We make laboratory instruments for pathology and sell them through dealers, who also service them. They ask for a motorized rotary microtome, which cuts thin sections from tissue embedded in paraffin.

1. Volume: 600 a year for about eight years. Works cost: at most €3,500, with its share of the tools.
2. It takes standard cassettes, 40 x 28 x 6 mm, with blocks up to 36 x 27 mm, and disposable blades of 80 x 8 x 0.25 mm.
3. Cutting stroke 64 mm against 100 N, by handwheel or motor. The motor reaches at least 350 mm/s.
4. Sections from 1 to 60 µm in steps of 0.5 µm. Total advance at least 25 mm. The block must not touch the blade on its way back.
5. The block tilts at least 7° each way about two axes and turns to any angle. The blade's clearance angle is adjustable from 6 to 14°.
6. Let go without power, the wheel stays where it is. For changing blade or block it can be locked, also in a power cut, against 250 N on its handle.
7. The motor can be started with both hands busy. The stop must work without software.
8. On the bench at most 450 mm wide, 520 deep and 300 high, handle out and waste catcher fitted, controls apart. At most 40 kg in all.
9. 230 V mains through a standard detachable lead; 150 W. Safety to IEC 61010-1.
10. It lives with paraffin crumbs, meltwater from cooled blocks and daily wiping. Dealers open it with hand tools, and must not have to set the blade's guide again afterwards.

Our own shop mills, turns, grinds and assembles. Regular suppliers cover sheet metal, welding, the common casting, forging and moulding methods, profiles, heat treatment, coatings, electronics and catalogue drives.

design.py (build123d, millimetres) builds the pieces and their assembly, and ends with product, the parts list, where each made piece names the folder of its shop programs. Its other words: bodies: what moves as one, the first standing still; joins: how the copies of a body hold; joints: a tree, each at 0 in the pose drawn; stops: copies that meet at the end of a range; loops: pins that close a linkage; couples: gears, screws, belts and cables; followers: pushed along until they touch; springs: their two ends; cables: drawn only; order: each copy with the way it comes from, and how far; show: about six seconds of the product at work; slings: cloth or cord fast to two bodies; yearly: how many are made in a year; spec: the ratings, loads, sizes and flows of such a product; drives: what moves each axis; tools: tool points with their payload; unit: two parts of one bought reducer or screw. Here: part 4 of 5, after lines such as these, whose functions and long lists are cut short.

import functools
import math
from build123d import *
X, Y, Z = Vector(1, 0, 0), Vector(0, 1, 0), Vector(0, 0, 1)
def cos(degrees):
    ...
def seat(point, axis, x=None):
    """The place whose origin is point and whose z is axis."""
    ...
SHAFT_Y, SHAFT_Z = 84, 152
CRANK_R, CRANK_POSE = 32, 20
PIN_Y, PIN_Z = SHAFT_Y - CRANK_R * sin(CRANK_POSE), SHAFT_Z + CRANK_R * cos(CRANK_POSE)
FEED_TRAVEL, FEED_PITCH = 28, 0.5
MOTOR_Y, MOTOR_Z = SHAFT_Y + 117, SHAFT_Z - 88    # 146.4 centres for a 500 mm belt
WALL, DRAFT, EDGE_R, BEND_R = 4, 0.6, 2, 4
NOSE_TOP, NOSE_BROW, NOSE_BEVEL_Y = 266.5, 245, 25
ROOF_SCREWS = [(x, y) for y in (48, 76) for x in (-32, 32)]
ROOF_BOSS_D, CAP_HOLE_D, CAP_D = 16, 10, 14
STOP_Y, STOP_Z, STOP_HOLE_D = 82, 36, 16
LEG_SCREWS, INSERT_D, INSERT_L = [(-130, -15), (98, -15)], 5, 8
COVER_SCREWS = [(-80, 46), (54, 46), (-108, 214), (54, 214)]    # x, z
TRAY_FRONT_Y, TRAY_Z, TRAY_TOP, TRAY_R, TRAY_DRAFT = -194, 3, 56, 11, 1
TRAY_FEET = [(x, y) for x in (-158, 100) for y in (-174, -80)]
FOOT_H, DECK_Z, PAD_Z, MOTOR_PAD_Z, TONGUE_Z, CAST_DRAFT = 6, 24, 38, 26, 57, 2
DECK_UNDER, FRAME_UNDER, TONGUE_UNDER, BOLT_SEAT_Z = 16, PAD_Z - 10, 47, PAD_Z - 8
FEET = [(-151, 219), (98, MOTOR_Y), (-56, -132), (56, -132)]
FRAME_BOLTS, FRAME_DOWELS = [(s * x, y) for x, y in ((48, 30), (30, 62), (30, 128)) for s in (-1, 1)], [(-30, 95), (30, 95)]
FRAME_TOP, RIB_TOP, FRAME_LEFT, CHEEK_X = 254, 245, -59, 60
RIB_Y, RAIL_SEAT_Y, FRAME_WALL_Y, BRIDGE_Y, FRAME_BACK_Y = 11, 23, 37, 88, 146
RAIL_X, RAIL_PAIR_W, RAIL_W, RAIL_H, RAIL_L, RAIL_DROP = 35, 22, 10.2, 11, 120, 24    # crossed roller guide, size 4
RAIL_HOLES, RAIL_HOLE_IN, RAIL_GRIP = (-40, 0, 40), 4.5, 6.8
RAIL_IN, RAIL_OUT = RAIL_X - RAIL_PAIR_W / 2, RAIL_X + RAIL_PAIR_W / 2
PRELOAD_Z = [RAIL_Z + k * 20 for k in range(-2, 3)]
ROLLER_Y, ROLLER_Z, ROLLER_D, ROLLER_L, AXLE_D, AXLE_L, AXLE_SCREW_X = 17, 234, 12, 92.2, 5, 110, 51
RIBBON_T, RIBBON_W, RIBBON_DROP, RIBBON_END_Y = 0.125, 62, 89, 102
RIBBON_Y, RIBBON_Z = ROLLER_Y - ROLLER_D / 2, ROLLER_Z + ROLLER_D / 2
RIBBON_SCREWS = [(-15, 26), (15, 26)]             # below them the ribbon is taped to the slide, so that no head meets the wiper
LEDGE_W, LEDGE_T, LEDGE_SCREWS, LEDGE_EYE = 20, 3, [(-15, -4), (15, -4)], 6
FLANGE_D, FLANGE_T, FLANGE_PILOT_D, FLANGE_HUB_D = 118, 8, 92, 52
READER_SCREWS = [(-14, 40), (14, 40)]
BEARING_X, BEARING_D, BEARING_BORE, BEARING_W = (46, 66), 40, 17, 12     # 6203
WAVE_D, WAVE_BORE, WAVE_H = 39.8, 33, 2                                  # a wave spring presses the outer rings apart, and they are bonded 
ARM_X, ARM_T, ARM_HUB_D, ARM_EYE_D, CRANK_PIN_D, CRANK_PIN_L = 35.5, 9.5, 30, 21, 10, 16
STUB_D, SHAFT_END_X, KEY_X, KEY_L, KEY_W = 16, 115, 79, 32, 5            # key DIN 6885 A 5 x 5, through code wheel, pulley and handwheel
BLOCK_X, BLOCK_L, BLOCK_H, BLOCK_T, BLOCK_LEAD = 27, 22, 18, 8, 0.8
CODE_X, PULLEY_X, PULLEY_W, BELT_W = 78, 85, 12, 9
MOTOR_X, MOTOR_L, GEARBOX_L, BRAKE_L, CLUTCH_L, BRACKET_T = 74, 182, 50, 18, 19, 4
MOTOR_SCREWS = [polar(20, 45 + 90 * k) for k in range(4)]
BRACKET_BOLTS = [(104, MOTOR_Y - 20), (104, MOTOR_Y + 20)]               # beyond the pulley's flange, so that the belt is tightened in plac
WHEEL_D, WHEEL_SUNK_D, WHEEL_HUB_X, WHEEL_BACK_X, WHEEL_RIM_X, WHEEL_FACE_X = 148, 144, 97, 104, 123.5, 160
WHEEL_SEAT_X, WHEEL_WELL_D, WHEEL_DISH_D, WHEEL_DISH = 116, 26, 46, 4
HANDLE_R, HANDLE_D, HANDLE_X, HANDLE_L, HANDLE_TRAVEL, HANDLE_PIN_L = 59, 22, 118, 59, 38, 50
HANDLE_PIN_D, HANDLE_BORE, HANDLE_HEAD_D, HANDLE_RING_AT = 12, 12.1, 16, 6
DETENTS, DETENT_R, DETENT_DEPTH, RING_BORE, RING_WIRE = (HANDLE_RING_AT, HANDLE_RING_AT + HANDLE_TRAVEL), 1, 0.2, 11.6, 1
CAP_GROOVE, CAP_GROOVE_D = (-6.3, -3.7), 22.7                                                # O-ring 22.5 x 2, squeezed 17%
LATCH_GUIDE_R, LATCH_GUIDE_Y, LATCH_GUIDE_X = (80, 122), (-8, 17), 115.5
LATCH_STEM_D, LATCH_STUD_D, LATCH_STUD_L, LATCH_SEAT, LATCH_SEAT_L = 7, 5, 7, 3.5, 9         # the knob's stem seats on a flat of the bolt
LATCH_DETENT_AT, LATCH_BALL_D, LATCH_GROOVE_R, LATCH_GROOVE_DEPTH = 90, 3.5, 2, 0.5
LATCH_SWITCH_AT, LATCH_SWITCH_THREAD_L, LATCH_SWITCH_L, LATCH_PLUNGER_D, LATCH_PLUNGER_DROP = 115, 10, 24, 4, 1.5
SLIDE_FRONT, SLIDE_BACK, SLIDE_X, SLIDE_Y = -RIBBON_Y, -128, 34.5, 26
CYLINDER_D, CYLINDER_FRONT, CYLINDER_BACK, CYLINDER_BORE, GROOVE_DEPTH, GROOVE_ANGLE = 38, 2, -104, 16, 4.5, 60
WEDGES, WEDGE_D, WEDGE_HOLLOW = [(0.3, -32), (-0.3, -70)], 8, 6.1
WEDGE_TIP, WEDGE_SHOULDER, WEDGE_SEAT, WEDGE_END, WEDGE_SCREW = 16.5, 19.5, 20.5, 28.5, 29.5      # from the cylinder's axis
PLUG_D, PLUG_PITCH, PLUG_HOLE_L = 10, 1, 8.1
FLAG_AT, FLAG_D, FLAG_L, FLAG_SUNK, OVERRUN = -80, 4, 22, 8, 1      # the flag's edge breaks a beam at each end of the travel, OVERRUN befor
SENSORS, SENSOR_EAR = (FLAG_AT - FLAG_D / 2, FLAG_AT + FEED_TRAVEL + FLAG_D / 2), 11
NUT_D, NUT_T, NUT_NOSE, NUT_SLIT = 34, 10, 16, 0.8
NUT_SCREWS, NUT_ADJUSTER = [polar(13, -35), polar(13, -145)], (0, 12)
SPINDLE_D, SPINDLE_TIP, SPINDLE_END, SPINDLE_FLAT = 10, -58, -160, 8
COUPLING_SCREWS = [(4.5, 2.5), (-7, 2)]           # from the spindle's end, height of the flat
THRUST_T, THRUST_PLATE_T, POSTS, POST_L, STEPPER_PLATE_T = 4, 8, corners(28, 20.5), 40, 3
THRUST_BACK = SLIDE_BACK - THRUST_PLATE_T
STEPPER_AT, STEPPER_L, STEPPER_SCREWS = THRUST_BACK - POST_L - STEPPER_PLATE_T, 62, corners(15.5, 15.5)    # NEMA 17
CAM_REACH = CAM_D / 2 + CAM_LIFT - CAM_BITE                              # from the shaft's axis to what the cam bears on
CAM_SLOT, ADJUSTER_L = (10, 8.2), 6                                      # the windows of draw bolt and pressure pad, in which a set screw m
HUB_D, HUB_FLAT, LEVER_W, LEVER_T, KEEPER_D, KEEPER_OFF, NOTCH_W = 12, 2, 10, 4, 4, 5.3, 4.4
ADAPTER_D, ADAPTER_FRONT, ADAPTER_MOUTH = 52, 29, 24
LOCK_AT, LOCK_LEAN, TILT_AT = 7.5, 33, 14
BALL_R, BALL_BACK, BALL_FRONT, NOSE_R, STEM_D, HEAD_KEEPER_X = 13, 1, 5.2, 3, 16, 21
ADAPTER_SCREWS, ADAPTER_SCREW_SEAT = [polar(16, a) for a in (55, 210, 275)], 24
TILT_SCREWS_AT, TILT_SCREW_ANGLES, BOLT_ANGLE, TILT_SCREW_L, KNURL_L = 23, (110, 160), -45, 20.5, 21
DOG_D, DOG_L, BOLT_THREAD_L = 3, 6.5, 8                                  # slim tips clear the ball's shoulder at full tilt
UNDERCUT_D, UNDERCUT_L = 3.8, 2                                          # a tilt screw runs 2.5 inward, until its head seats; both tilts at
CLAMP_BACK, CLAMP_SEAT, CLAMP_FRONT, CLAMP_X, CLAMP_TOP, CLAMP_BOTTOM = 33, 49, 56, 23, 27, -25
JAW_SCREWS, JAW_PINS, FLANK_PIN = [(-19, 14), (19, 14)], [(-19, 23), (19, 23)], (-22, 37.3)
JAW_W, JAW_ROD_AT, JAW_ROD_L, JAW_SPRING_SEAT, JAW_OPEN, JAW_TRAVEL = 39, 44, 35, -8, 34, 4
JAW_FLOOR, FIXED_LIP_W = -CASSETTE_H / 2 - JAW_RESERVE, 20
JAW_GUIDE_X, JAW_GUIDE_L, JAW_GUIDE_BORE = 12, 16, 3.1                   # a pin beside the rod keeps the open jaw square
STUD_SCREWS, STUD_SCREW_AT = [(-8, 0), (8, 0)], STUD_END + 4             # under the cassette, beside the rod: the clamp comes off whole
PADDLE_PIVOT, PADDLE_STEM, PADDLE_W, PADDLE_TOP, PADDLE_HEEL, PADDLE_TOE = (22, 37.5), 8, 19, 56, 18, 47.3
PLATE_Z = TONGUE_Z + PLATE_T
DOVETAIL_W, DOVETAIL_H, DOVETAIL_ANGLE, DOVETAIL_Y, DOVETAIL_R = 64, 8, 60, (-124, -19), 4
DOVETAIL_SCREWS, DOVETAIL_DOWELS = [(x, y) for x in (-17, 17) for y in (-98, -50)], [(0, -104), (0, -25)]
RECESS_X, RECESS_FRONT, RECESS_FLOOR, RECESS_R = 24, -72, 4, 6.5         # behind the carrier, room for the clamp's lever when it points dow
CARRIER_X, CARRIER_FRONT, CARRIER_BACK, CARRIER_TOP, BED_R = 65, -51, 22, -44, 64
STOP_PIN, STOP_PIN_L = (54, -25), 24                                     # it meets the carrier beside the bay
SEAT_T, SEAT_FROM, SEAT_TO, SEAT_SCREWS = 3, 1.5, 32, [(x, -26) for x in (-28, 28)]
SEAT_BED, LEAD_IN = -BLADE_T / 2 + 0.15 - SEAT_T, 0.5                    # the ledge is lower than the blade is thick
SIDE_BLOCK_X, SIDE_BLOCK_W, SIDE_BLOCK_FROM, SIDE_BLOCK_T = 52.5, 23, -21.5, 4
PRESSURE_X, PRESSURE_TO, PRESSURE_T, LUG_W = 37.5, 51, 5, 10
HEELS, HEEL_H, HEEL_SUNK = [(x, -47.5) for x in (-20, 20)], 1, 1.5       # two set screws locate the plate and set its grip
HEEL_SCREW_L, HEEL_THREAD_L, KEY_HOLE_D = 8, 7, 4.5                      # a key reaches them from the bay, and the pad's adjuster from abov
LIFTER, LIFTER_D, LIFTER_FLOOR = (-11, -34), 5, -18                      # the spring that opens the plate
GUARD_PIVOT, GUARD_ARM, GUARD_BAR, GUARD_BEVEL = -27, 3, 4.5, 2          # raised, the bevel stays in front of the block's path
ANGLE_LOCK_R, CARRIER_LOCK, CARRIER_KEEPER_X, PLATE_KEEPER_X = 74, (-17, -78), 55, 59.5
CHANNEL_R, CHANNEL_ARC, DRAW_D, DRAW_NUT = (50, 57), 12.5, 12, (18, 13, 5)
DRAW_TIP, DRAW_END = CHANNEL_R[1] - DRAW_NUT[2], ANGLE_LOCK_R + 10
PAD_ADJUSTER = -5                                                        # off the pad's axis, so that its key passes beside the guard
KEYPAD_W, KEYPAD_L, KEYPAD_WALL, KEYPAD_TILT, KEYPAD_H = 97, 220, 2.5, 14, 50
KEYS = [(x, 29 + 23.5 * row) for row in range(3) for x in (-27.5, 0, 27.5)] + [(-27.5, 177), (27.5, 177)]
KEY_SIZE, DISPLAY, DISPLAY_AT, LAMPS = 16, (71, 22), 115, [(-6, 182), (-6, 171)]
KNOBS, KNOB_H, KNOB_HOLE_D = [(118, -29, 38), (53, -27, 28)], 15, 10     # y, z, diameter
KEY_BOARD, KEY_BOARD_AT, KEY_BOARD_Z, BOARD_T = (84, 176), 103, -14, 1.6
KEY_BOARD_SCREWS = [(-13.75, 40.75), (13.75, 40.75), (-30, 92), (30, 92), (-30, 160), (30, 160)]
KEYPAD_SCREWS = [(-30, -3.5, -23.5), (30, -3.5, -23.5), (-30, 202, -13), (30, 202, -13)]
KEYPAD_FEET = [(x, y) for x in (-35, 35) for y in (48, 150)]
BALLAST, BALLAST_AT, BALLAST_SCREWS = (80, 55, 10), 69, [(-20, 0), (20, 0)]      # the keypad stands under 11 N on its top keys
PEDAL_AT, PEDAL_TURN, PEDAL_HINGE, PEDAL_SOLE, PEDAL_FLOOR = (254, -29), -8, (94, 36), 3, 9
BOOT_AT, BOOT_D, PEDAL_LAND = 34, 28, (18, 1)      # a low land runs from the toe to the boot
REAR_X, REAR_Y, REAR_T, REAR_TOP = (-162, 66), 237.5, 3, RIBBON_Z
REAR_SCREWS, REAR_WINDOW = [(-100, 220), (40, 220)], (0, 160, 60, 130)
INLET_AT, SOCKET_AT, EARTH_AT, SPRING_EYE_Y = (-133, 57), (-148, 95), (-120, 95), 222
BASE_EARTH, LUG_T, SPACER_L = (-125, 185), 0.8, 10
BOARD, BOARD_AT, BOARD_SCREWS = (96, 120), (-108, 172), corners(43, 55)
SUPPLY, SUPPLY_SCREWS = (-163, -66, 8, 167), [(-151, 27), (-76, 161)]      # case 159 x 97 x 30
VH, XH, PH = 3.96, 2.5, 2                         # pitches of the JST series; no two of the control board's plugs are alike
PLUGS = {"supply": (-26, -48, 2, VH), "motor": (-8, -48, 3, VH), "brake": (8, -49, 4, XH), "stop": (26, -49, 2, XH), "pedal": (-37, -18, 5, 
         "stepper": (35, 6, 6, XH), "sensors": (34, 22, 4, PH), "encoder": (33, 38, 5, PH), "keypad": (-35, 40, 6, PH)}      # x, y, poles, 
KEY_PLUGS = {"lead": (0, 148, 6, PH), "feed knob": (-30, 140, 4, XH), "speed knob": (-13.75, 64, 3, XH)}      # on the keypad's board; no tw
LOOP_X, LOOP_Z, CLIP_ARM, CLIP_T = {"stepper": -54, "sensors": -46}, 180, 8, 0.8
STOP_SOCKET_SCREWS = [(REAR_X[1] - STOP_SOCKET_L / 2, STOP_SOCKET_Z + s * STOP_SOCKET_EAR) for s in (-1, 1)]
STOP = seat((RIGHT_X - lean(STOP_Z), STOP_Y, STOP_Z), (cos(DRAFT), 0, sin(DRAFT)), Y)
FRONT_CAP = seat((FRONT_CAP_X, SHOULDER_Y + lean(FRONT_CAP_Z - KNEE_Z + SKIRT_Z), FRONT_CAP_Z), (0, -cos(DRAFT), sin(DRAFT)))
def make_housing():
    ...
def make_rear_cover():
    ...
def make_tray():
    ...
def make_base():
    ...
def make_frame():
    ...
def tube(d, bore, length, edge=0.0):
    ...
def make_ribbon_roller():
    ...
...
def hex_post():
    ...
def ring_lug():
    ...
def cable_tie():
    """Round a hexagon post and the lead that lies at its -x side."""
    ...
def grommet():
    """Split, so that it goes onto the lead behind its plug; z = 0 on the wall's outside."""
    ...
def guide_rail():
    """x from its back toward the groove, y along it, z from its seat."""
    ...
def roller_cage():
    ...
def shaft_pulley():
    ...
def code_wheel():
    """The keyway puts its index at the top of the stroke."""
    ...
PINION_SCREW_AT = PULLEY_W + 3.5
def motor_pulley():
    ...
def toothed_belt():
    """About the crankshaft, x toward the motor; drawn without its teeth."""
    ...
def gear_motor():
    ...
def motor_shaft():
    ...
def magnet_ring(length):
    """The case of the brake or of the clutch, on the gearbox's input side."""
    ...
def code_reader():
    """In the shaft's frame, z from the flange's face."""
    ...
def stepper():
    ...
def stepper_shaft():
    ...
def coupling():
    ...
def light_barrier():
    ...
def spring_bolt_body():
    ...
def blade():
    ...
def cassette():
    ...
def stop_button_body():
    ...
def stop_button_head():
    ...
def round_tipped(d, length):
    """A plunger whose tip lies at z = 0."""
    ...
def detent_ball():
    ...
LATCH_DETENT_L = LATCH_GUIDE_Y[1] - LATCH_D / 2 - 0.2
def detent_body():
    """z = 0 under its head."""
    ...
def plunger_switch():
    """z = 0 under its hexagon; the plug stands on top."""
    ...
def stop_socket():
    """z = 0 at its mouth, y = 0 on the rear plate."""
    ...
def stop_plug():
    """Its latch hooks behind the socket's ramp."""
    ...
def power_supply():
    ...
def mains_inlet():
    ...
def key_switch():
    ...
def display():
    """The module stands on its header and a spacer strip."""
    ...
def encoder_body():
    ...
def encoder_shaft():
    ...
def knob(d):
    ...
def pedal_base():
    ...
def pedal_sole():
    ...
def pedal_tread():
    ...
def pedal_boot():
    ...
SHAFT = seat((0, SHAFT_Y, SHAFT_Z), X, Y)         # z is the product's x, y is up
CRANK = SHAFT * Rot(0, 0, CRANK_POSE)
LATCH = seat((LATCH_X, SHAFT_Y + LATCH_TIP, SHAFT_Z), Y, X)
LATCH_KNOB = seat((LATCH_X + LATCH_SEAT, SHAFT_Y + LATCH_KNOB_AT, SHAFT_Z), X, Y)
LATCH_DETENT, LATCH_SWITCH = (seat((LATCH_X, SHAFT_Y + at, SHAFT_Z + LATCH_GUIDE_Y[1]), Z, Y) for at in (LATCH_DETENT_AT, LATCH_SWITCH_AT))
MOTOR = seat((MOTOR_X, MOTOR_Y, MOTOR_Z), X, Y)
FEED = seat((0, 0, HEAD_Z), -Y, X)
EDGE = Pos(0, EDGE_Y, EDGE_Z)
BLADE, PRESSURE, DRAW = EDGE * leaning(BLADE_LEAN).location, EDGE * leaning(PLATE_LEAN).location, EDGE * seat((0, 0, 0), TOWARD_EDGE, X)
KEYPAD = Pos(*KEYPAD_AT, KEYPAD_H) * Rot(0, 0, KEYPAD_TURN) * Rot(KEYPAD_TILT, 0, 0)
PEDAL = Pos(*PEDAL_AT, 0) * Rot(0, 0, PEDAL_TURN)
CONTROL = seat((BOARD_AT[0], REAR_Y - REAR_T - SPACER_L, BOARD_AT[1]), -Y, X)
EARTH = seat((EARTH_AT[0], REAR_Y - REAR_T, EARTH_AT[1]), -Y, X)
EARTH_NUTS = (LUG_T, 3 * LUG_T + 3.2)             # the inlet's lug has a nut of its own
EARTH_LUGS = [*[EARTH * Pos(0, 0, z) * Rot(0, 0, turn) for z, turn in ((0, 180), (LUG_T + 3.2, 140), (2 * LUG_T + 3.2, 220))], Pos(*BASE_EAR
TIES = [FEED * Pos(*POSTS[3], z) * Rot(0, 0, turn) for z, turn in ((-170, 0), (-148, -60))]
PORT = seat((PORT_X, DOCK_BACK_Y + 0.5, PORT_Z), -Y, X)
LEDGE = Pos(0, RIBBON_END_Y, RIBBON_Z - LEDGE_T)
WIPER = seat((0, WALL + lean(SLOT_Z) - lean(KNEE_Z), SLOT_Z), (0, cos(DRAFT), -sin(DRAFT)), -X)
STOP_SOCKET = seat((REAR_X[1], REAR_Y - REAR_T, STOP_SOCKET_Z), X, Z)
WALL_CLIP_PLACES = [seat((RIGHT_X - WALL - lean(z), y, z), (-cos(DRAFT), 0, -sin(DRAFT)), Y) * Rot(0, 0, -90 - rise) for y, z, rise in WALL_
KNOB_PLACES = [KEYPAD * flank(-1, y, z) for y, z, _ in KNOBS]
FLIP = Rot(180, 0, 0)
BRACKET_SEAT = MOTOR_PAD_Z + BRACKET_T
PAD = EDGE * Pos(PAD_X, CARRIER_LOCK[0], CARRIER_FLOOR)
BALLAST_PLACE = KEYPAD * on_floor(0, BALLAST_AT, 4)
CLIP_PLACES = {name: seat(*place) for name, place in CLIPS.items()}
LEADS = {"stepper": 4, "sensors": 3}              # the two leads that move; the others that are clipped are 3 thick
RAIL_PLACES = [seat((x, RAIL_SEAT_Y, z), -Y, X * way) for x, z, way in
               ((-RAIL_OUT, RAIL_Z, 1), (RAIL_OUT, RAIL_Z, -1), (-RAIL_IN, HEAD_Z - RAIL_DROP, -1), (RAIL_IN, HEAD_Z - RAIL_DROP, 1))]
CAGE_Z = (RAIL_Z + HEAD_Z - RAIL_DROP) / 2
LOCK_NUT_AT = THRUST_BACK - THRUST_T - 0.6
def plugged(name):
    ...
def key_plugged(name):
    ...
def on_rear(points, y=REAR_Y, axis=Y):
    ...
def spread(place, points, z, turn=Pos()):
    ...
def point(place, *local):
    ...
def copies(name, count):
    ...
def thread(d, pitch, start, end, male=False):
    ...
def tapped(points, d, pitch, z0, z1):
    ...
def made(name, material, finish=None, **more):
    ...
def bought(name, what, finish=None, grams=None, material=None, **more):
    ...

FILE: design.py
SCREWS = {"Frame bolt": "ISO4762 M8x20", "Rail screw": "ISO4762 M4x14", "Preload screw": "ISO4026 M4x10", "Flange bolt": "ISO4762 M6x18",
          "Reader screw": "ISO4762 M3x10", "Motor screw": "ISO4762 M5x12", "Bracket bolt": "ISO4762 M6x16",
          "Pulley screw": "ISO4026 M4x6", "Axle screw": "ISO4026 M4x8", "Wheel screw": "ISO4762 M6x16", "Ribbon screw": "ISO7380 M3x6", "Ledge screw": "ISO7380 M3x4",
          "Nut screw": "ISO4762 M3x16", "Nut adjuster": "ISO4762 M3x8", "Sensor screw": "ISO4762 M3x6",
          "Coupling screw": "ISO4026 M3x5", "Stepper screw": "ISO4762 M3x8", "Post screw": "ISO4762 M4x10", "Adapter screw": "ISO4762 M3x30", "Stud screw": "ISO4762 M3x8",
          "Jaw screw": "ISO10642 M3x12", "Lever screw": "ISO10642 M3x8", "Dovetail screw": "ISO4762 M5x16", "Recess screw": "ISO10642 M5x16", "Seat screw": "ISO10642 M3x8",
          "Block screw": "ISO10642 M3x10", "Roof screw": "ISO4762 M4x12", "Leg screw": "ISO4762 M4x25", "Cover screw": "ISO7380 M4x10",
          "Supply screw": "ISO4762 M4x8", "Rear plate screw": "ISO4762 M4x14", "Board screw": "ISO7380 M3x6", "Spacer screw": "ISO7380 M3x8", "Inlet screw": "ISO7380 M3x8",
          "Earth screw": "ISO7380 M4x16", "Base earth screw": "ISO4762 M4x8", "Keypad screw": "TAPPING 2.9x8", "Weight screw": "ISO7380 M4x10", "Clip screw": "ISO7380 M3x6",
          "Carrier keeper": "ISO4762 M4x16", "Angle keeper": "ISO4762 M4x16", "Plate keeper": "ISO4026 M4x12", "Head keeper": "ISO4026 M4x12",
          "Heel screw": f"ISO4026 M4x{HEEL_SCREW_L}", "Handle screw": "ISO7380 M6x16", "Socket screw": "ISO7380 M3x6",
          "Long flange bolt": "ISO4762 M6x25", "Guide screw": "ISO4762 M5x12"}


def screws(name, places):
    return [place * screw(SCREWS[name]) for place in places]


def each(places, part):
    return [place * part for place in places]


if __name__ == "__main__":
    HERE = Pos()
    inner_ring, outer_ring = tube(24.4, BEARING_BORE, BEARING_W), tube(BEARING_D, 24.5, BEARING_W)
    rail, short_lever = guide_rail(), make_lever()
    assembly = Compound(children=[
        HERE * make_base(),  # Base-1
        *each(spread(HERE, FEET, FOOT_H), stepped((22, -FOOT_H, 0), (5, 0, 8))),  # Foot
        HERE * make_frame(),  # Frame-1
        *each(spread(HERE, FRAME_DOWELS, BOLT_SEAT_Z), dowel(6, 16)),  # Frame dowel
        *screws("Frame bolt", spread(HERE, FRAME_BOLTS, BOLT_SEAT_Z, FLIP)),  # Frame bolt
        *each(RAIL_PLACES, rail),  # Rail
        *each([seat((s * RAIL_X, RAIL_SEAT_Y - RAIL_H / 2, CAGE_Z), -Y, X) for s in (-1, 1)], roller_cage()),  # Roller cage
        *screws("Rail screw", [place * Pos(RAIL_HOLE_IN, y, RAIL_GRIP) for place in RAIL_PLACES for y in RAIL_HOLES]),  # Rail screw
        *screws("Preload screw", [seat((-RAIL_OUT - 10, RAIL_SEAT_Y - RAIL_H / 2, z), -X) for z in PRELOAD_Z]),  # Preload screw
        seat((-AXLE_L / 2, ROLLER_Y, ROLLER_Z), X) * dowel(AXLE_D - 0.01, AXLE_L),  # Roller axle-1
        *screws("Axle screw", [Pos(AXLE_SCREW_X, ROLLER_Y, ROLLER_Z + AXLE_D / 2 + 7.99)]),  # Axle screw
        seat((RAIL_OUT - 0.15 - ROLLER_L, ROLLER_Y, ROLLER_Z), X) * make_ribbon_roller(),  # Ribbon roller-1
        FEED * make_ribbon(),  # Ribbon-1
        *screws("Ribbon screw", spread(FEED, RIBBON_SCREWS, SLIDE_FRONT + RIBBON_T)),  # Ribbon screw
        LEDGE * make_ribbon_ledge(),  # Ribbon ledge-1
        *screws("Ledge screw", spread(LEDGE, LEDGE_SCREWS, LEDGE_T + RIBBON_T)),  # Ledge screw
        seat((0, RIBBON_SPRING_Y[0], RIBBON_Z - LEDGE_T / 2), Y) * make_ribbon_spring(),  # Ribbon spring-1

        SHAFT * make_bearing_flange(),  # Bearing flange-1
        *screws("Flange bolt", spread(SHAFT, FRONT_FLANGE_BOLTS, CHEEK_X + FLANGE_T)),  # Flange bolt
        *screws("Long flange bolt", spread(SHAFT, REAR_FLANGE_BOLTS, LATCH_FOOT)),  # Long flange bolt
        *each([SHAFT * Pos(0, 0, x) for x in BEARING_X], outer_ring),  # Bearing outer ring
        *each([SHAFT * Pos(0, 0, x) for x in BEARING_X], inner_ring),  # Bearing inner ring
        SHAFT * Pos(0, 0, BEARING_X[1] - WAVE_H) * tube(WAVE_D, WAVE_BORE, WAVE_H),  # Bearing spring-1
        CRANK * Pos(0, 0, BEARING_X[0] + BEARING_W) * make_bearing_sleeve(),  # Bearing sleeve-1
        CRANK * make_crankshaft(),  # Crankshaft-1
        CRANK * Pos(0, 0, ARM_X) * make_crank_arm(),  # Crank arm-1
        CRANK * seat((-14, 0, ARM_X + ARM_T / 2), X) * spring_pin(4, 28),  # Arm pin-1
        CRANK * Pos(0, CRANK_R, BLOCK_X) * dowel(CRANK_PIN_D, CRANK_PIN_L),  # Crank pin-1
        seat((BLOCK_X, PIN_Y, PIN_Z), X, Y) * make_link_block(),  # Link block-1
        CRANK * seat((0, STUB_D / 2 - 3.01, KEY_X + KEY_L / 2), Y, Z) * parallel_key(),  # Key-1
        CRANK * Pos(0, 0, CODE_X) * code_wheel(),  # Code wheel-1
        SHAFT * Pos(0, 0, CHEEK_X + FLANGE_T) * code_reader(),  # Code reader-1
        *screws("Reader screw", spread(SHAFT, READER_SCREWS, CHEEK_X + FLANGE_T + 4)),  # Reader screw
        CRANK * Pos(0, 0, PULLEY_X) * shaft_pulley(),  # Shaft pulley-1
        seat((PULLEY_X + (PULLEY_W - BELT_W) / 2, SHAFT_Y, SHAFT_Z), X, (0, MOTOR_Y - SHAFT_Y, MOTOR_Z - SHAFT_Z)) * toothed_belt(),  # Belt-1
        Pos(MOTOR_X, MOTOR_Y, MOTOR_PAD_Z) * make_motor_bracket(),  # Motor bracket-1
        *each(spread(HERE, BRACKET_BOLTS, BRACKET_SEAT), tube(12, 6.4, 1.6)),  # Bracket washer
        *screws("Bracket bolt", spread(HERE, BRACKET_BOLTS, BRACKET_SEAT + 1.6)),  # Bracket bolt
        MOTOR * gear_motor(),  # Gear motor-1
        MOTOR * motor_shaft(),  # Motor shaft-1
        *screws("Motor screw", spread(MOTOR, MOTOR_SCREWS, BRACKET_T)),  # Motor screw
        MOTOR * Pos(0, 0, -GEARBOX_L - BRAKE_L) * magnet_ring(BRAKE_L),  # Brake-1
        MOTOR * Pos(0, 0, -GEARBOX_L - BRAKE_L - CLUTCH_L) * magnet_ring(CLUTCH_L),  # Clutch-1
        MOTOR * Pos(0, 0, PULLEY_X - MOTOR_X) * motor_pulley(),  # Motor pulley-1
        *screws("Pulley screw", [MOTOR * seat((0, 11, PULLEY_X - MOTOR_X + PINION_SCREW_AT), Y)]),  # Pulley screw
        CRANK * make_handwheel(),  # Handwheel-1
        CRANK * make_balance_weight(),  # Balance weight-1
        CRANK * Pos(0, 0, WHEEL_SEAT_X) * tube(22, 6.6, 2),  # Wheel washer-1
        *screws("Wheel screw", [CRANK * Pos(0, 0, WHEEL_SEAT_X + 2)]),  # Wheel screw
        CRANK * Pos(0, 0, WHEEL_FACE_X - WHEEL_DISH) * make_wheel_cap(),  # Wheel cap-1
        CRANK * Pos(0, 0, WHEEL_FACE_X - WHEEL_DISH + sum(CAP_GROOVE) / 2) * o_ring(22.5, 2),  # Cap ring-1
        CRANK * Pos(0, HANDLE_R, HANDLE_X) * make_handle(),  # Handle-1
        CRANK * Pos(0, HANDLE_R, HANDLE_X + HANDLE_RING_AT) * snap_ring(),  # Handle ring-1
        CRANK * Pos(0, HANDLE_R, HANDLE_X) * make_handle_pin(),  # Handle pin-1
        *screws("Handle screw", [CRANK * Pos(0, HANDLE_R, WHEEL_BACK_X) * FLIP]),  # Handle screw

        SHAFT * Pos(0, 0, CHEEK_X + FLANGE_T) * make_wheel_lock_bracket(),  # Wheel lock bracket-1
        SHAFT * make_wheel_lock_guide(),  # Wheel lock guide-1
        *screws("Guide screw", spread(SHAFT, LATCH_SCREWS, CHEEK_X + FLANGE_T, FLIP)),  # Guide screw
        LATCH * make_wheel_lock_bolt(),  # Wheel lock bolt-1
        LATCH_KNOB * make_wheel_lock_knob(),  # Wheel lock knob-1
        LATCH_DETENT * detent_body(),  # Detent-1
        LATCH_DETENT * Pos(0, 0, LATCH_R - LATCH_GROOVE_DEPTH - LATCH_GUIDE_Y[1]) * detent_ball(),  # Detent ball-1
        LATCH_SWITCH * plunger_switch(),  # Wheel lock switch-1
        LATCH_SWITCH * Pos(0, 0, LATCH_R - LATCH_GUIDE_Y[1]) * round_tipped(LATCH_PLUNGER_D, LATCH_SWITCH_THREAD_L + 2),  # Switch plunger-1

        FEED * make_slide(),  # Slide-1
        FEED * make_liner(),  # Liner-1
        FEED * make_feed_cylinder(),  # Feed cylinder-1
        FEED * seat((0, CYLINDER_D / 2 - FLAG_SUNK, FLAG_AT), Y) * dowel(FLAG_D, FLAG_L),  # Flag pin-1
        *each([FEED * seat((0, *at), -X) for at in WEDGES], make_wedge()),  # Wedge
        *each([FEED * seat((-WEDGE_SEAT, *at), -X) for at in WEDGES], make_wedge_spring()),  # Wedge spring
        *each([FEED * seat((-SLIDE_X, *at), -X) for at in WEDGES], screw(f"ISO4026 M{PLUG_D}x{SLIDE_X - WEDGE_SCREW}")),  # Wedge screw
        FEED * Pos(0, 0, CYLINDER_BACK) * make_feed_nut(),  # Feed nut-1
        *screws("Nut screw", spread(FEED, NUT_SCREWS, CYLINDER_BACK - NUT_T, FLIP)),  # Nut screw
        *screws("Nut adjuster", spread(FEED, [NUT_ADJUSTER], CYLINDER_BACK - NUT_T, FLIP)),  # Nut adjuster
        FEED * make_spindle(),  # Spindle-1
        *each([FEED * Pos(0, 0, z) for z in (SLIDE_BACK, THRUST_BACK - THRUST_T)], tube(19, 8.04, THRUST_T)),  # Thrust bearing
        FEED * Pos(0, 0, THRUST_BACK) * make_thrust_plate(),  # Thrust plate-1
        FEED * Pos(0, 0, THRUST_BACK) * tube(12.04, 8.02, THRUST_PLATE_T),  # Spindle bush-1
        FEED * Pos(0, 0, LOCK_NUT_AT) * tube(15, 8.4, 0.5),  # Wave washer-1
        *each([FEED * Pos(0, 0, LOCK_NUT_AT - 4 * k) for k in (1, 2)], hex_nut(8, 13, 4)),  # Lock nut
        FEED * Pos(0, 0, SPINDLE_END) * coupling(),  # Coupling-1
        *screws("Coupling screw", [FEED * seat((0, flat + 5, SPINDLE_END + z), Y) for z, flat in COUPLING_SCREWS]),  # Coupling screw
        *each(spread(FEED, POSTS, THRUST_BACK, FLIP), hex_post()),  # Post
        *each(TIES, cable_tie()),  # Cable tie
        FEED * Pos(0, 0, STEPPER_AT) * make_stepper_plate(),  # Stepper plate-1
        *screws("Post screw", spread(FEED, POSTS, STEPPER_AT, FLIP)),  # Post screw
        FEED * Pos(0, 0, STEPPER_AT) * stepper(),  # Stepper-1
        FEED * Pos(0, 0, STEPPER_AT) * stepper_shaft(),  # Stepper shaft-1
        *screws("Stepper screw", spread(FEED, STEPPER_SCREWS, STEPPER_AT + STEPPER_PLATE_T)),  # Stepper screw
        *each([FEED * seat((0, SLIDE_Y, z), Y, X) for z in SENSORS], light_barrier()),  # End sensor
        *screws("Sensor screw", [FEED * seat((s * SENSOR_EAR, SLIDE_Y + 2, z), Y) for z in SENSORS for s in (-1, 1)]),  # Sensor screw

        FEED * make_adapter(),  # Adapter-1
        *screws("Adapter screw", spread(FEED, ADAPTER_SCREWS, ADAPTER_SCREW_SEAT)),  # Adapter screw
        FEED * make_ball_stud(),  # Ball stud-1
        FEED * Pos(0, 0, TILT_AT) * cup_screw(),  # Head adjuster-1
        FEED * make_thrust_piece(),  # Thrust piece-1
        *screws("Head keeper", [FEED * Pos(*HEAD_KEEPER, CYLINDER_FRONT + 0.2) * FLIP]),  # Head keeper
        *each([FEED * radial(a) for a in TILT_SCREW_ANGLES], make_tilt_screw()),  # Tilt screw
        FEED * radial(BOLT_ANGLE) * spring_bolt_body(),  # Spring bolt-1
        FEED * radial(BOLT_ANGLE) * tube(DOG_D, 0, 35.5, 0.4),  # Spring bolt pin-1
        FEED * make_clamp_body(),  # Clamp body-1
        *screws("Stud screw", spread(FEED, STUD_SCREWS, STUD_SCREW_AT)),  # Stud screw
        FEED * seat((-22.5, *FLANK_PIN), X) * dowel(3, 45),  # Flank pin-1
        *each(spread(FEED, JAW_PINS, CLAMP_FRONT - 12), dowel(3, 12)),  # Jaw pin
        FEED * make_fixed_jaw(),  # Fixed jaw-1
        *screws("Jaw screw", spread(FEED, JAW_SCREWS, CLAMP_FRONT)),  # Jaw screw
        FEED * make_sprung_jaw(),  # Sprung jaw-1
        FEED * seat(JAW_GUIDE_AT, Y) * dowel(3, JAW_GUIDE_L),  # Jaw guide-1
        FEED * seat((0, JAW_FLOOR, JAW_ROD_AT), Y) * shoulder_screw(4, JAW_ROD_L, 3, 4.5, 7, 3),  # Jaw rod-1
        FEED * seat((0, JAW_SPRING_SEAT, JAW_ROD_AT), Y) * make_jaw_spring(),  # Jaw spring-1
        FEED * make_clamp_lever(),  # Clamp lever-1
        FEED * seat((-20, *PADDLE_PIVOT), X) * dowel(4, 40),  # Clamp pin-1
        FEED * Pos(0, 0, CLAMP_SEAT) * cassette(),  # Cassette-1

        lock_place("head") * make_head_eccentric(),  # Head eccentric-1
        lock_place("carrier") * make_carrier_eccentric(),  # Carrier eccentric-1
        lock_place("angle") * make_angle_eccentric(),  # Angle eccentric-1
        lock_place("plate") * make_plate_eccentric(),  # Plate eccentric-1
        *each([lever_place(name) for name in ("head", "carrier", "angle")], short_lever),  # Lever
        lever_place("plate") * make_long_lever(),  # Long lever-1
        *screws("Lever screw", [lever_place(name) * Pos(0, 0, LEVER_T) for name in LOCKS]),  # Lever screw

        Pos(0, 0, TONGUE_Z) * make_carrier_plate(),  # Carrier plate-1
        Pos(0, 0, PLATE_Z) * make_dovetail(),  # Dovetail-1
        *each([Pos(*at, PLATE_Z + top - 20.5) for at, top in zip(DOVETAIL_DOWELS, (DOVETAIL_H, RECESS_FLOOR))], dowel(5, 20)),  # Dovetail dowel
        Pos(*STOP_PIN, TONGUE_UNDER) * dowel(5, STOP_PIN_L),  # Stop pin-1
        *screws("Dovetail screw", spread(HERE, FRONT_SCREWS, PLATE_Z + DOVETAIL_H - 5.3)),  # Dovetail screw
        *screws("Recess screw", spread(HERE, RECESS_SCREWS, PLATE_Z + RECESS_FLOOR)),  # Recess screw
        EDGE * make_carrier_base(),  # Carrier base-1
        PAD * make_pressure_pad(),  # Pressure pad-1
        *each([PAD * Pos(PAD_ADJUSTER, 0, PAD_LOCK_Z + CAM_REACH + ADJUSTER_L), DRAW * Pos(0, 0, -ANGLE_LOCK_R - CAM_REACH - ADJUSTER_L) * FLIP], screw(f"ISO4026 M5x{ADJUSTER_L}")),  # Lock adjuster
        *screws("Carrier keeper", [EDGE * Pos(CARRIER_KEEPERS[0]) * FLIP]),  # Carrier keeper
        *screws("Angle keeper", [EDGE * Pos(CARRIER_KEEPERS[1]) * FLIP]),  # Angle keeper
        EDGE * make_segment(),  # Segment-1
        DRAW * make_draw_bolt(),  # Draw bolt-1
        DRAW * make_draw_nut(),  # Draw nut-1
        *screws("Plate keeper", [EDGE * Pos(PLATE_KEEPER)]),  # Plate keeper
        *screws("Heel screw", spread(PRESSURE, HEELS, HEEL_TOP - HEEL_SCREW_L, FLIP)),  # Heel screw
        PRESSURE * Pos(*LIFTER, LIFTER_FLOOR) * make_plate_spring(),  # Plate spring-1
        BLADE * make_blade_seat(),  # Blade seat-1
        *screws("Seat screw", spread(BLADE, SEAT_SCREWS, SEAT_BED + SEAT_T)),  # Seat screw
        BLADE * Pos(SIDE_BLOCK_X, 0, 0) * make_side_block(),  # Side block-1
        BLADE * Pos(-SIDE_BLOCK_X, 0, 0) * make_left_side_block(),  # Left side block-1
        *screws("Block screw", spread(BLADE, BED_SCREWS[2:], SEAT_BED + SIDE_BLOCK_T)),  # Block screw
        BLADE * blade(),  # Blade-1
        PRESSURE * make_pressure_plate(),  # Pressure plate-1
        PRESSURE * make_guard(),  # Guard-1
        *each([PRESSURE * seat((s * (GUARD_X + GUARD_ARM), GUARD_PIVOT, -PRESSURE_T / 2), X * -s) for s in (-1, 1)], spring_pin(2, 8)),  # Guard pin

        Pos(0, 0, DECK_Z) * power_supply(),  # Power supply-1
        *screws("Supply screw", spread(HERE, SUPPLY_SCREWS, DECK_Z + 1.5)),  # Supply screw
        HERE * make_rear_plate(),  # Rear plate-1
        *each(on_rear(COVER_SCREWS, REAR_Y - REAR_T, -Y) + spread(HERE, REAR_SCREWS, DECK_Z + REAR_T), stepped((5.4, -0.9, 0), (7.9, 0, 2), bore=4)),  # Clinch nut
        *screws("Rear plate screw", spread(HERE, REAR_SCREWS, DECK_UNDER, FLIP)),  # Rear plate screw
        *each(on_rear(SPACERS, REAR_Y - REAR_T, -Y), hex_nut(3, 5.5, SPACER_L)),  # Spacer
        *screws("Spacer screw", on_rear(SPACERS)),  # Spacer screw
        CONTROL * make_control_board(),  # Control board-1
        *screws("Board screw", spread(CONTROL, BOARD_SCREWS, BOARD_T)),  # Board screw
        plugged("supply"),  # Supply plug-1
        plugged("motor"),  # Motor plug-1
        plugged("stop"),  # Two-pole plug-1
        key_plugged("speed knob"),  # Three-pole plug-1
        *[plugged("brake"), key_plugged("feed knob")],  # Four-pole plug
        plugged("pedal"),  # Five-pole plug-1
        plugged("stepper"),  # Six-pole plug-1
        plugged("sensors"),  # Sensor plug-1
        plugged("encoder"),  # Encoder plug-1
        *[plugged("keypad"), key_plugged("lead")],  # Keypad plug
        *each([place for name, place in CLIP_PLACES.items() if name != "stepper"], cable_clip(3)),  # Cable clip
        CLIP_PLACES["stepper"] * cable_clip(LEADS["stepper"]),  # Wide cable clip-1
        *screws("Clip screw", [place * Pos(CLIP_ARM, 0, 2 * CLIP_T) for place in CLIP_PLACES.values()]),  # Clip screw
        STOP_SOCKET * stop_socket(),  # Stop socket-1
        *screws("Socket screw", on_rear(STOP_SOCKET_SCREWS, REAR_Y - REAR_T - 2, -Y)),  # Socket screw
        *each(on_rear([INLET_AT]), mains_inlet()),  # Mains inlet
        *screws("Inlet screw", on_rear(INLET_SCREWS, REAR_Y + 2.5)),  # Inlet screw
        *each(on_rear([SOCKET_AT]), stepped((20, 0, 2), (16, -12, 12))),  # Pedal socket
        *each(on_rear([SOCKET_AT], REAR_Y - REAR_T, -Y), hex_nut(16, 19, 3)),  # Socket nut
        *screws("Earth screw", on_rear([EARTH_AT])),  # Earth screw
        *each([EARTH * Pos(0, 0, z) for z in EARTH_NUTS], hex_nut(4, 7, 3.2)),  # Earth nut
        *each(EARTH_LUGS, ring_lug()),  # Earth lug

        *screws("Base earth screw", [Pos(*BASE_EARTH, DECK_Z + LUG_T)]),  # Base earth screw

        HERE * make_housing(),  # Housing-1
        WIPER * make_wiper(),  # Wiper-1
        *screws("Roof screw", spread(HERE, ROOF_SCREWS, FRAME_TOP + 3)),  # Roof screw
        *each(spread(HERE, LEG_SCREWS, DECK_Z, FLIP), stepped((INSERT_D, -INSERT_L, 0), bore=4)),  # Leg insert
        *screws("Leg screw", spread(HERE, LEG_SCREWS, FOOT_H, FLIP)),  # Leg screw
        *each(spread(HERE, ROOF_SCREWS, NOSE_TOP) + [FRONT_CAP], hole_plug(CAP_D, CAP_HOLE_D)),  # Cap
        PORT * grommet(),  # Grommet-1
        STOP * stop_button_body(),  # Stop button-1
        STOP * stop_button_head(),  # Stop button head-1
        STOP * Pos(0, 0, -WALL - 3) * hex_nut(STOP_HOLE_D, 19, 3),  # Stop button nut-1
        *each(WALL_CLIP_PLACES, wall_clip()),  # Wall clip
        STOP_SOCKET * stop_plug(),  # Stop plug-1
        HERE * make_rear_cover(),  # Rear cover-1
        *screws("Cover screw", on_rear(COVER_SCREWS, REAR_Y + 3)),  # Cover screw
        HERE * make_tray(),  # Tray-1
        *each(spread(HERE, TRAY_FEET, TRAY_Z) + [KEYPAD * on_floor(x, y, 3) for x, y in KEYPAD_FEET], stepped((10, -3, 0))),  # Pad

        KEYPAD * make_keypad_shell(),  # Keypad shell-1
        KEYPAD * make_keypad_overlay(),  # Keypad overlay-1
        KEYPAD * make_keypad_bottom(),  # Keypad bottom-1
        BALLAST_PLACE * make_keypad_weight(),  # Keypad weight-1
        *screws("Weight screw", spread(BALLAST_PLACE, BALLAST_SCREWS, -1, FLIP)),  # Weight screw
        KEYPAD * Pos(0, KEY_BOARD_AT, KEY_BOARD_Z - BOARD_T) * make_keypad_board(),  # Keypad board-1
        *screws("Keypad screw", spread(KEYPAD, KEY_BOARD_SCREWS, KEY_BOARD_Z - BOARD_T, FLIP) + [KEYPAD * Pos(x, y, z - 1) * FLIP for x, y, z in KEYPAD_SCREWS]),  # Keypad screw
        *each(spread(KEYPAD, KEYS, KEY_BOARD_Z), key_switch()),  # Key switch
        KEYPAD * Pos(0, DISPLAY_AT, KEY_BOARD_Z) * display(),  # Display-1
        *each(spread(KEYPAD, LAMPS, KEY_BOARD_Z), stepped((4, 0, 10), (3, 10, 0.5 - KEY_BOARD_Z))),  # Lamp
        *each(KNOB_PLACES, encoder_body()),  # Knob encoder
        *each(KNOB_PLACES, encoder_shaft()),  # Knob shaft
        *each(KNOB_PLACES, hex_nut(KNOB_HOLE_D, 14, 3)),  # Encoder nut
        KNOB_PLACES[0] * knob(KNOBS[0][2]),  # Feed knob-1
        KNOB_PLACES[1] * knob(KNOBS[1][2]),  # Speed knob-1
        KEYPAD * flank(1, *KNOBS[0][:2]) * snap_plug(KNOBS[0][2]),  # Large blank-1
        KEYPAD * flank(1, *KNOBS[1][:2]) * snap_plug(KNOBS[1][2]),  # Small blank-1
        KEYPAD * gland_place() * stepped((15, 0, 5), (12, -6, 14), bore=5),  # Gland-1
        KEYPAD * gland_place() * Pos(0, 0, -4) * hex_nut(12, 15, 3),  # Gland nut-1

        PEDAL * pedal_base(),  # Pedal-1
        PEDAL * pedal_tread(),  # Pedal tread-1
        PEDAL * Pos(0, BOOT_AT, PEDAL_FLOOR) * pedal_boot(),  # Pedal boot-1
        PEDAL * pedal_sole(),  # Pedal sole-1
    ])

WHITE, BLACK, BRIGHT = "#ecebe6 paint", "#17171a anodised", "stainless steel"
ALUMINIUM, STAINLESS, IRON, SHEET = "aluminium 6061-T6", "stainless steel 303", "cast iron", "steel DC01"
GUIDE = "crossed roller guide, size 4, 120 long, with rack and pinion against cage creep"
GEAR_MOTOR = "DC gear motor 24 V 70 W 3100 rpm with planetary gearbox 8:1, and between them an electromagnetic clutch and brake, each 6 W 0.4 N m"
STEPPER = "stepper motor NEMA 17, 200 steps, 0.26 N m, 1 A, with planetary gearbox 5:1"
STOP_BUTTON = "emergency stop button 16 mm, break contact 24 V 2 A, pull to reset"
FOOT_SWITCH = "two-stage foot switch 24 V with emergency stop contact"
SPRING_BOLT = "spring plunger M8 with knurled head, 60 N"
DETENT = f"spring plunger M6 with head and {LATCH_BALL_D} ball, 1 mm stroke, 11 to 18 N"
LATCH_CONTACT = "plunger limit switch M8 with keyed plug, make contact 24 V 1 A, 2.5 mm stroke"
KNOB_ENCODER = "rotary encoder 5 V with detents and push switch, bush M10"
PLUG_PIECES = {"supply": "Supply plug", "motor": "Motor plug", "brake": "Four-pole plug", "stop": "Two-pole plug", "pedal": "Five-pole plug",
               "stepper": "Six-pole plug", "sensors": "Sensor plug", "encoder": "Encoder plug", "keypad": "Keypad plug"}
KEY_PLUG_COPIES = {"lead": "Keypad plug-2", "feed knob": "Four-pole plug-2", "speed knob": "Three-pole plug-1"}
SERIES = {VH: ("VH", 10), XH: ("XH", 3), PH: ("PH", 2)}        # name, amperes

PIECES = {name: data for entry in [
    made("Base", IRON, "black paint"), made("Frame", IRON, "black paint"),
    made("Housing", "ABS V0", WHITE), made("Rear cover", "ABS V0", WHITE), made("Tray", "ABS", WHITE),
    made("Ribbon roller", "acetal (POM)", "black plastic"), made("Ribbon", "PET", "black plastic", flexible=True),
    made("Ribbon ledge", SHEET, "zinc steel"), made("Ribbon spring", "spring steel"),
    made("Bearing flange", "steel C45", "blackened steel"), made("Bearing sleeve", "free-cutting steel 11SMnPb30"),
    made("Crankshaft", "alloy steel 42CrMo4"), made("Crank arm", "steel C45", "blackened steel"), made("Link block", "acetal (POM)", "white plastic"),
    made("Motor bracket", "mild steel S235", "zinc steel"), made("Handwheel", ALUMINIUM, WHITE),
    made("Wheel cap", "acetal (POM)", "#ecebe6 plastic"), made("Handle", "acetal (POM)", "black plastic"),
    made("Slide", ALUMINIUM, "dark grey anodised"), made("Feed cylinder", "stainless steel 420", BRIGHT), made("Wedge", "phosphor bronze"), made("Wedge spring", "spring steel"),
    made("Feed nut", "phosphor bronze", threads=[thread(SPINDLE_D, FEED_PITCH, (0, 0, -NUT_T), (0, 0, NUT_NOSE))] + tapped([NUT_ADJUSTER], 3, 0.5, -6, 0)),
    made("Spindle", "alloy steel 42CrMo4", threads=[thread(SPINDLE_D, FEED_PITCH, (0, 0, SPINDLE_TIP), (0, 0, SPINDLE_THREAD_END), True),
                                                    thread(8, 0.75, (0, 0, LOCK_THREAD[1]), (0, 0, LOCK_THREAD[0]), True)]),
    made("Thrust plate", ALUMINIUM), made("Stepper plate", "mild steel S235", "zinc steel"),
    made("Adapter", "steel C45", "blackened steel", threads=[thread(5, 0.8, point(radial(a, ADAPTER_D / 2)), point(radial(a, ADAPTER_MOUTH / 2))) for a in TILT_SCREW_ANGLES]),
    made("Ball stud", "alloy steel 42CrMo4", "blackened steel"), made("Thrust piece", "stainless steel 420", BRIGHT),
    made("Tilt screw", "free-cutting steel 11SMnPb30", "blackened steel", threads=[thread(5, 0.8, (0, 0, DOG_L), (0, 0, TILT_SCREW_L - UNDERCUT_L), True)]),
    made("Clamp body", ALUMINIUM, BLACK), made("Fixed jaw", ALUMINIUM, BLACK), made("Sprung jaw", ALUMINIUM, BLACK), made("Clamp lever", ALUMINIUM, BLACK),
    made("Jaw spring", "spring steel"),
    *[made(f"{name.capitalize()} eccentric", "stainless steel 420", BRIGHT) for name in LOCKS],
    made("Lever", "alloy steel 42CrMo4", "blackened steel"), made("Long lever", "alloy steel 42CrMo4", "blackened steel"),
    made("Carrier plate", ALUMINIUM, BLACK), made("Dovetail", STAINLESS, BRIGHT), made("Carrier base", ALUMINIUM, WHITE), made("Pressure pad", "brass C360"),
    made("Segment", ALUMINIUM, BLACK), made("Draw bolt", STAINLESS, threads=[thread(8, 1.25, (0, 0, -DRAW_TIP), (0, 0, -BED_R), True)]),
    made("Blade seat", "stainless steel 420", BRIGHT), made("Side block", STAINLESS, BRIGHT),
    made("Pressure plate", "stainless steel 420", "blackened steel"), made("Guard", ALUMINIUM, "#c9ae4e anodised"),
    made("Rear plate", SHEET, "zinc steel"), made("Control board", "FR4"),
    made("Keypad shell", "ABS", "#e4e3de plastic"), made("Keypad overlay", "PET", "#33363a plastic"), made("Keypad bottom", SHEET, WHITE), made("Keypad board", "FR4"),
    made("Keypad weight", "mild steel S235", "zinc steel"), made("Liner", "phosphor bronze"), made("Left side block", STAINLESS, BRIGHT), made("Plate spring", "stainless steel 304"),
    made("Draw nut", "brass C360", threads=tapped([(0, 0)], 8, 1.25, -DRAW_TIP, -CHANNEL_R[1])),
    made("Handle pin", STAINLESS, BRIGHT), made("Wiper", "felt", "black felt"), made("Balance weight", "mild steel S235", "zinc steel"),
    made("Wheel lock bracket", "mild steel S235", "zinc steel"), made("Wheel lock guide", ALUMINIUM, "dark grey anodised"),
    made("Wheel lock bolt", "alloy steel 42CrMo4", "blackened steel"),
    made("Wheel lock knob", "free-cutting steel 11SMnPb30", "blackened steel", threads=[thread(LATCH_STUD_D, 0.8, (0, 0, -LATCH_STUD_L), (0, 0, -UNDERCUT_L), True)]),
    *[bought(name, size) for name, size in SCREWS.items()],
    *[bought(name, "ISO2338 " + size) for name, size in (("Frame dowel", "6x16"), ("Crank pin", "10x16"), ("Clamp pin", "4x40"),
                                                         ("Dovetail dowel", "5x20"), ("Stop pin", f"5x{STOP_PIN_L}"), ("Jaw pin", "3x12"), ("Flank pin", "3x45"),
                                                         ("Jaw guide", f"3x{JAW_GUIDE_L}"))],
    bought("Flag pin", f"hardened dowel pin ISO 8734 {FLAG_D} x {FLAG_L}", "steel", 2.2, "bearing steel 100Cr6"),
    bought("Wedge screw", "set screw M10 x 1 x 5, flat point", "blackened steel", 2, "alloy steel 42CrMo4",
           threads=[thread(PLUG_D, PLUG_PITCH, (0, 0, WEDGE_SCREW - SLIDE_X), (0, 0, 0), True)]),
    bought("Head adjuster", "set screw ISO 4029 M6 x 6, cup point, with locking patch", "blackened steel", 0.8, "alloy steel 42CrMo4",
           threads=[thread(6, 1, (0, 0, NOSE_R * cos(30) + 1), (0, 0, NOSE_R * cos(30) + 6), True)]),
    bought("Lock adjuster", f"set screw M5 x {ADJUSTER_L}, flat point, 45H, with locking patch", "blackened steel", 0.6, "alloy steel 42CrMo4",
           threads=[thread(5, 0.8, (0, 0, 1.5 - ADJUSTER_L), (0, 0, 0), True)]),
    bought("Leg insert", f"INSERT M4x{INSERT_L}"),
    *[bought(name, f"P-clip for {d} mm cable, M3", "white plastic", 0.4, "PA6") for name, d in (("Cable clip", 3), ("Wide cable clip", LEADS["stepper"]))],
    bought("Guard pin", "slotted spring pin ISO 8752 2 x 8", "blackened steel", 0.1, "spring steel"),
    bought("Arm pin", "slotted spring pin ISO 8752 4 x 28", "blackened steel", 1.8, "spring steel"),
    bought("Roller axle", f"ground steel shaft {AXLE_D} h6 x {AXLE_L}", "steel", 17, "hardened shaft steel"),
    bought("Foot", "rubber foot 22 x 6 with M5 stud", "black rubber", 6, threads=[thread(5, 0.8, (0, 0, 8), (0, 0, 0), True)]),
    bought("Pad", "FOOT 10x3"), bought("Clinch nut", "CLINCH M4"), bought("Earth nut", "ISO4032 M4"),
    bought("Spacer", "hexagon spacer M3 x 10, tapped through", "brass", 1.7, "brass C360", threads=tapped([(0, 0)], 3, 0.5, 0, SPACER_L)),
    bought("Earth lug", "serrated ring terminal M4 for 1.5 mm2", "tin", 1, "copper"), bought("Cable tie", "cable tie 2.5 x 100", "black plastic", 0.3, "PA6"),
    bought("Grommet", "split strain relief grommet for a 9 x 22 slot and 5 mm cable", "black rubber", 2, "TPE"),
    bought("Bracket washer", "ISO7089 M6"), bought("Wave washer", "DIN137 M8"), bought("Lock nut", "ISO4035 M8x0.75"),
    bought("Handle ring", f"round wire snap ring {RING_BORE} x {RING_WIRE}", "steel", 0.1, "stainless spring steel 301", flexible=True), bought("Cap ring", "ORING 22.5x2"),
    bought("Bearing inner ring", "BEARING 6203"), bought("Bearing outer ring", "BEARING 6203"),
    bought("Bearing spring", f"bearing preload wave spring for a {BEARING_D} bore, 3.3 free, 70 N at {WAVE_H}", "steel", 1.3, "spring steel"),
    bought("Rail", GUIDE, "steel", 90, "bearing steel 100Cr6"), bought("Roller cage", GUIDE, "steel", 7),
    bought("Key", f"parallel key DIN 6885 A 5x5x{KEY_L}", "steel", 6, "steel C45"), bought("Wheel washer", "washer ISO 7094 6.6 x 22 x 2", "zinc steel", 5, "mild steel S235"),
    bought("Code wheel", "code wheel 500 lines with index, 16 bore with keyway", "stainless steel", 25), bought("Code reader", "optical encoder module 5 V, three channels", "black plastic", 8),
    bought("Shaft pulley", "toothed pulley HTD 5M, 60 teeth, 16 bore with keyway", "aluminium", 210, ALUMINIUM),
    bought("Motor pulley", "toothed pulley HTD 5M, 20 teeth, 12 bore", "aluminium", 30, ALUMINIUM, threads=[thread(4, 0.7, (0, 12, PINION_SCREW_AT), (0, 6, PINION_SCREW_AT))]),
    bought("Belt", "toothed belt HTD 500-5M-9", "black rubber", 17, "rubber CR"),
    bought("Gear motor", GEAR_MOTOR, "black paint", 1800, threads=tapped(MOTOR_SCREWS, 5, 0.8, 0, -11)),
    bought("Motor shaft", GEAR_MOTOR, "steel", 36), bought("Brake", GEAR_MOTOR, "zinc steel", 200), bought("Clutch", GEAR_MOTOR, "zinc steel", 210),
    bought("Jaw rod", "shoulder screw 4 x 35 M3", "stainless steel", 5, "stainless steel 304", threads=[thread(3, 0.5, (0, 0, -4.5), (0, 0, 0), True)]),
    bought("Thrust bearing", "needle thrust bearing AXK 0819 with two washers", "steel", 6), bought("Spindle bush", "sintered bronze bush 8 x 12 x 8", "bronze", 4, "sintered bronze"),
    bought("Coupling", "flexible shaft coupling 5 to 6 mm for set screws", "aluminium", 10, ALUMINIUM, threads=[thread(3, 0.5, (0, 8, z), (0, 3, z)) for z, _ in COUPLING_SCREWS]),
    bought("Post", "hexagon spacer M4 x 40, male and female", "zinc steel", 14, "free-cutting steel 11SMnPb30",
           threads=[thread(4, 0.7, (0, 0, -THRUST_PLATE_T - 7), (0, 0, 0), True), thread(4, 0.7, (0, 0, POST_L), (0, 0, POST_L - 10))]),
    bought("Stepper", STEPPER, "dark grey paint", 460, threads=tapped(STEPPER_SCREWS, 3, 0.5, 0, -7)), bought("Stepper shaft", STEPPER, "steel", 4),
    bought("End sensor", "fork light barrier 5 V", "black plastic", 2),
    bought("Spring bolt", SPRING_BOLT, "blackened steel", 12, threads=[thread(8, 1.25, (0, 0, (ADAPTER_D - STEM_D) / 2 - BOLT_THREAD_L), (0, 0, (ADAPTER_D - STEM_D) / 2), True)]), bought("Spring bolt pin", SPRING_BOLT, "steel", 2),
    bought("Detent", DETENT, "blackened steel", 4, threads=[thread(6, 1, (0, 0, -LATCH_DETENT_L), (0, 0, 0), True)]), bought("Detent ball", DETENT, "steel", 0.2),
    bought("Wheel lock switch", LATCH_CONTACT, "chrome", 14, threads=[thread(8, 1.25, (0, 0, -LATCH_SWITCH_THREAD_L), (0, 0, 0), True)]),
    bought("Switch plunger", LATCH_CONTACT, "steel", 1),
    bought("Cassette", "tissue cassette 40 x 28 x 6 with paraffin block", "#d8d8d2 plastic", 7, "acetal (POM)", prop=True),
    bought("Blade", "low profile microtome blade 80 x 8 x 0.25", "stainless steel", 1.2, "stainless steel 420"),
    bought("Power supply", "enclosed power supply 100-240 V to 24 V 6.5 A 150 W", "aluminium", 480),
    bought("Mains inlet", "mains inlet IEC C14 250 V with two fuses T2A and switch", "black plastic", 35),
    bought("Pedal socket", "circular socket M16, 4 poles, with the pedal's plug", "chrome", 25, threads=[thread(16, 1, (0, 0, -12), (0, 0, 0), True)]),
    *[bought(name, "panel nut M16 x 1", "chrome", 3, "brass C360", threads=tapped([(0, 0)], 16, 1, 0, 3)) for name in ("Socket nut", "Stop button nut")],
    *[bought(piece, f"JST {SERIES[pitch][0]} header with keyed plug, {poles} poles, {SERIES[pitch][1]} A", "white plastic", round(pitch / 2))
      for piece, (_, _, poles, pitch) in (*zip(PLUG_PIECES.values(), PLUGS.values()), ("Three-pole plug", KEY_PLUGS["speed knob"]))],
    bought("Stop button", STOP_BUTTON, "black plastic", 14, threads=[thread(16, 1, (0, 0, -14), (0, 0, 0), True)]), bought("Stop button head", STOP_BUTTON, "#c81e22 plastic", 5),
    bought("Stop socket", "keyed flange socket, 2 poles, 5 A", "white plastic", 2, "PA6"), bought("Stop plug", "keyed plug with latch, 2 poles, 5 A", "white plastic", 1.5, "PA6"),
    bought("Wall clip", "self-adhesive clip for 3 mm cable", "white plastic", 0.4, "PA6"),
    bought("Cap", f"ribbed push-in cap {CAP_D} for a 10 hole", "black plastic", 1, "TPE"),
    *[bought(name, f"snap-in blanking plug {d} for a 10 hole", "black plastic", d / 12, "PA6") for name, d in (("Large blank", KNOBS[0][2]), ("Small blank", KNOBS[1][2]))],
    bought("Key switch", "tactile key switch 12 V 50 mA with square cap 16", "#b9b9b2 plastic", 1.5), bought("Display", "LCD module 80 x 36, 5 V, 2 x 16 characters, I2C on board", "#101a14 plastic", 25),
    bought("Lamp", "LED 3 mm on a spacer, 2 V 10 mA", "#f08a1c plastic", 0.3),
    bought("Knob encoder", KNOB_ENCODER, "zinc steel", 8, threads=[thread(10, 0.75, (0, 0, 4.5), (0, 0, -KEYPAD_WALL), True)]), bought("Knob shaft", KNOB_ENCODER, "steel", 3),
    bought("Encoder nut", "panel nut M10 x 0.75", "chrome", 2, "brass C360", threads=tapped([(0, 0)], 10, 0.75, 0, 3)),
    *[bought(name, f"control knob {d} for a 6 mm D shaft", "black plastic", d / 2, "ABS") for name, (_, _, d) in zip(("Feed knob", "Speed knob"), KNOBS)],
    bought("Gland", "cable gland M12 x 1.5 for 5 mm cable", "black plastic", 4, "PA6", threads=[thread(12, 1.5, (0, 0, -6), (0, 0, 0), True)]),
    bought("Gland nut", "gland nut M12 x 1.5", "black plastic", 1, "PA6", threads=tapped([(0, 0)], 12, 1.5, 0, 3)),
    bought("Pedal", FOOT_SWITCH, "#e6e6e4 paint", 520), bought("Pedal tread", FOOT_SWITCH, "#1c1c1c plastic", 90), bought("Pedal boot", FOOT_SWITCH, "#26262b plastic", 10),
    bought("Pedal sole", FOOT_SWITCH, "#1c1c1c plastic", 50),
] for name, data in entry.items()}

RAIL_SCREWS = copies("Rail screw", 12)
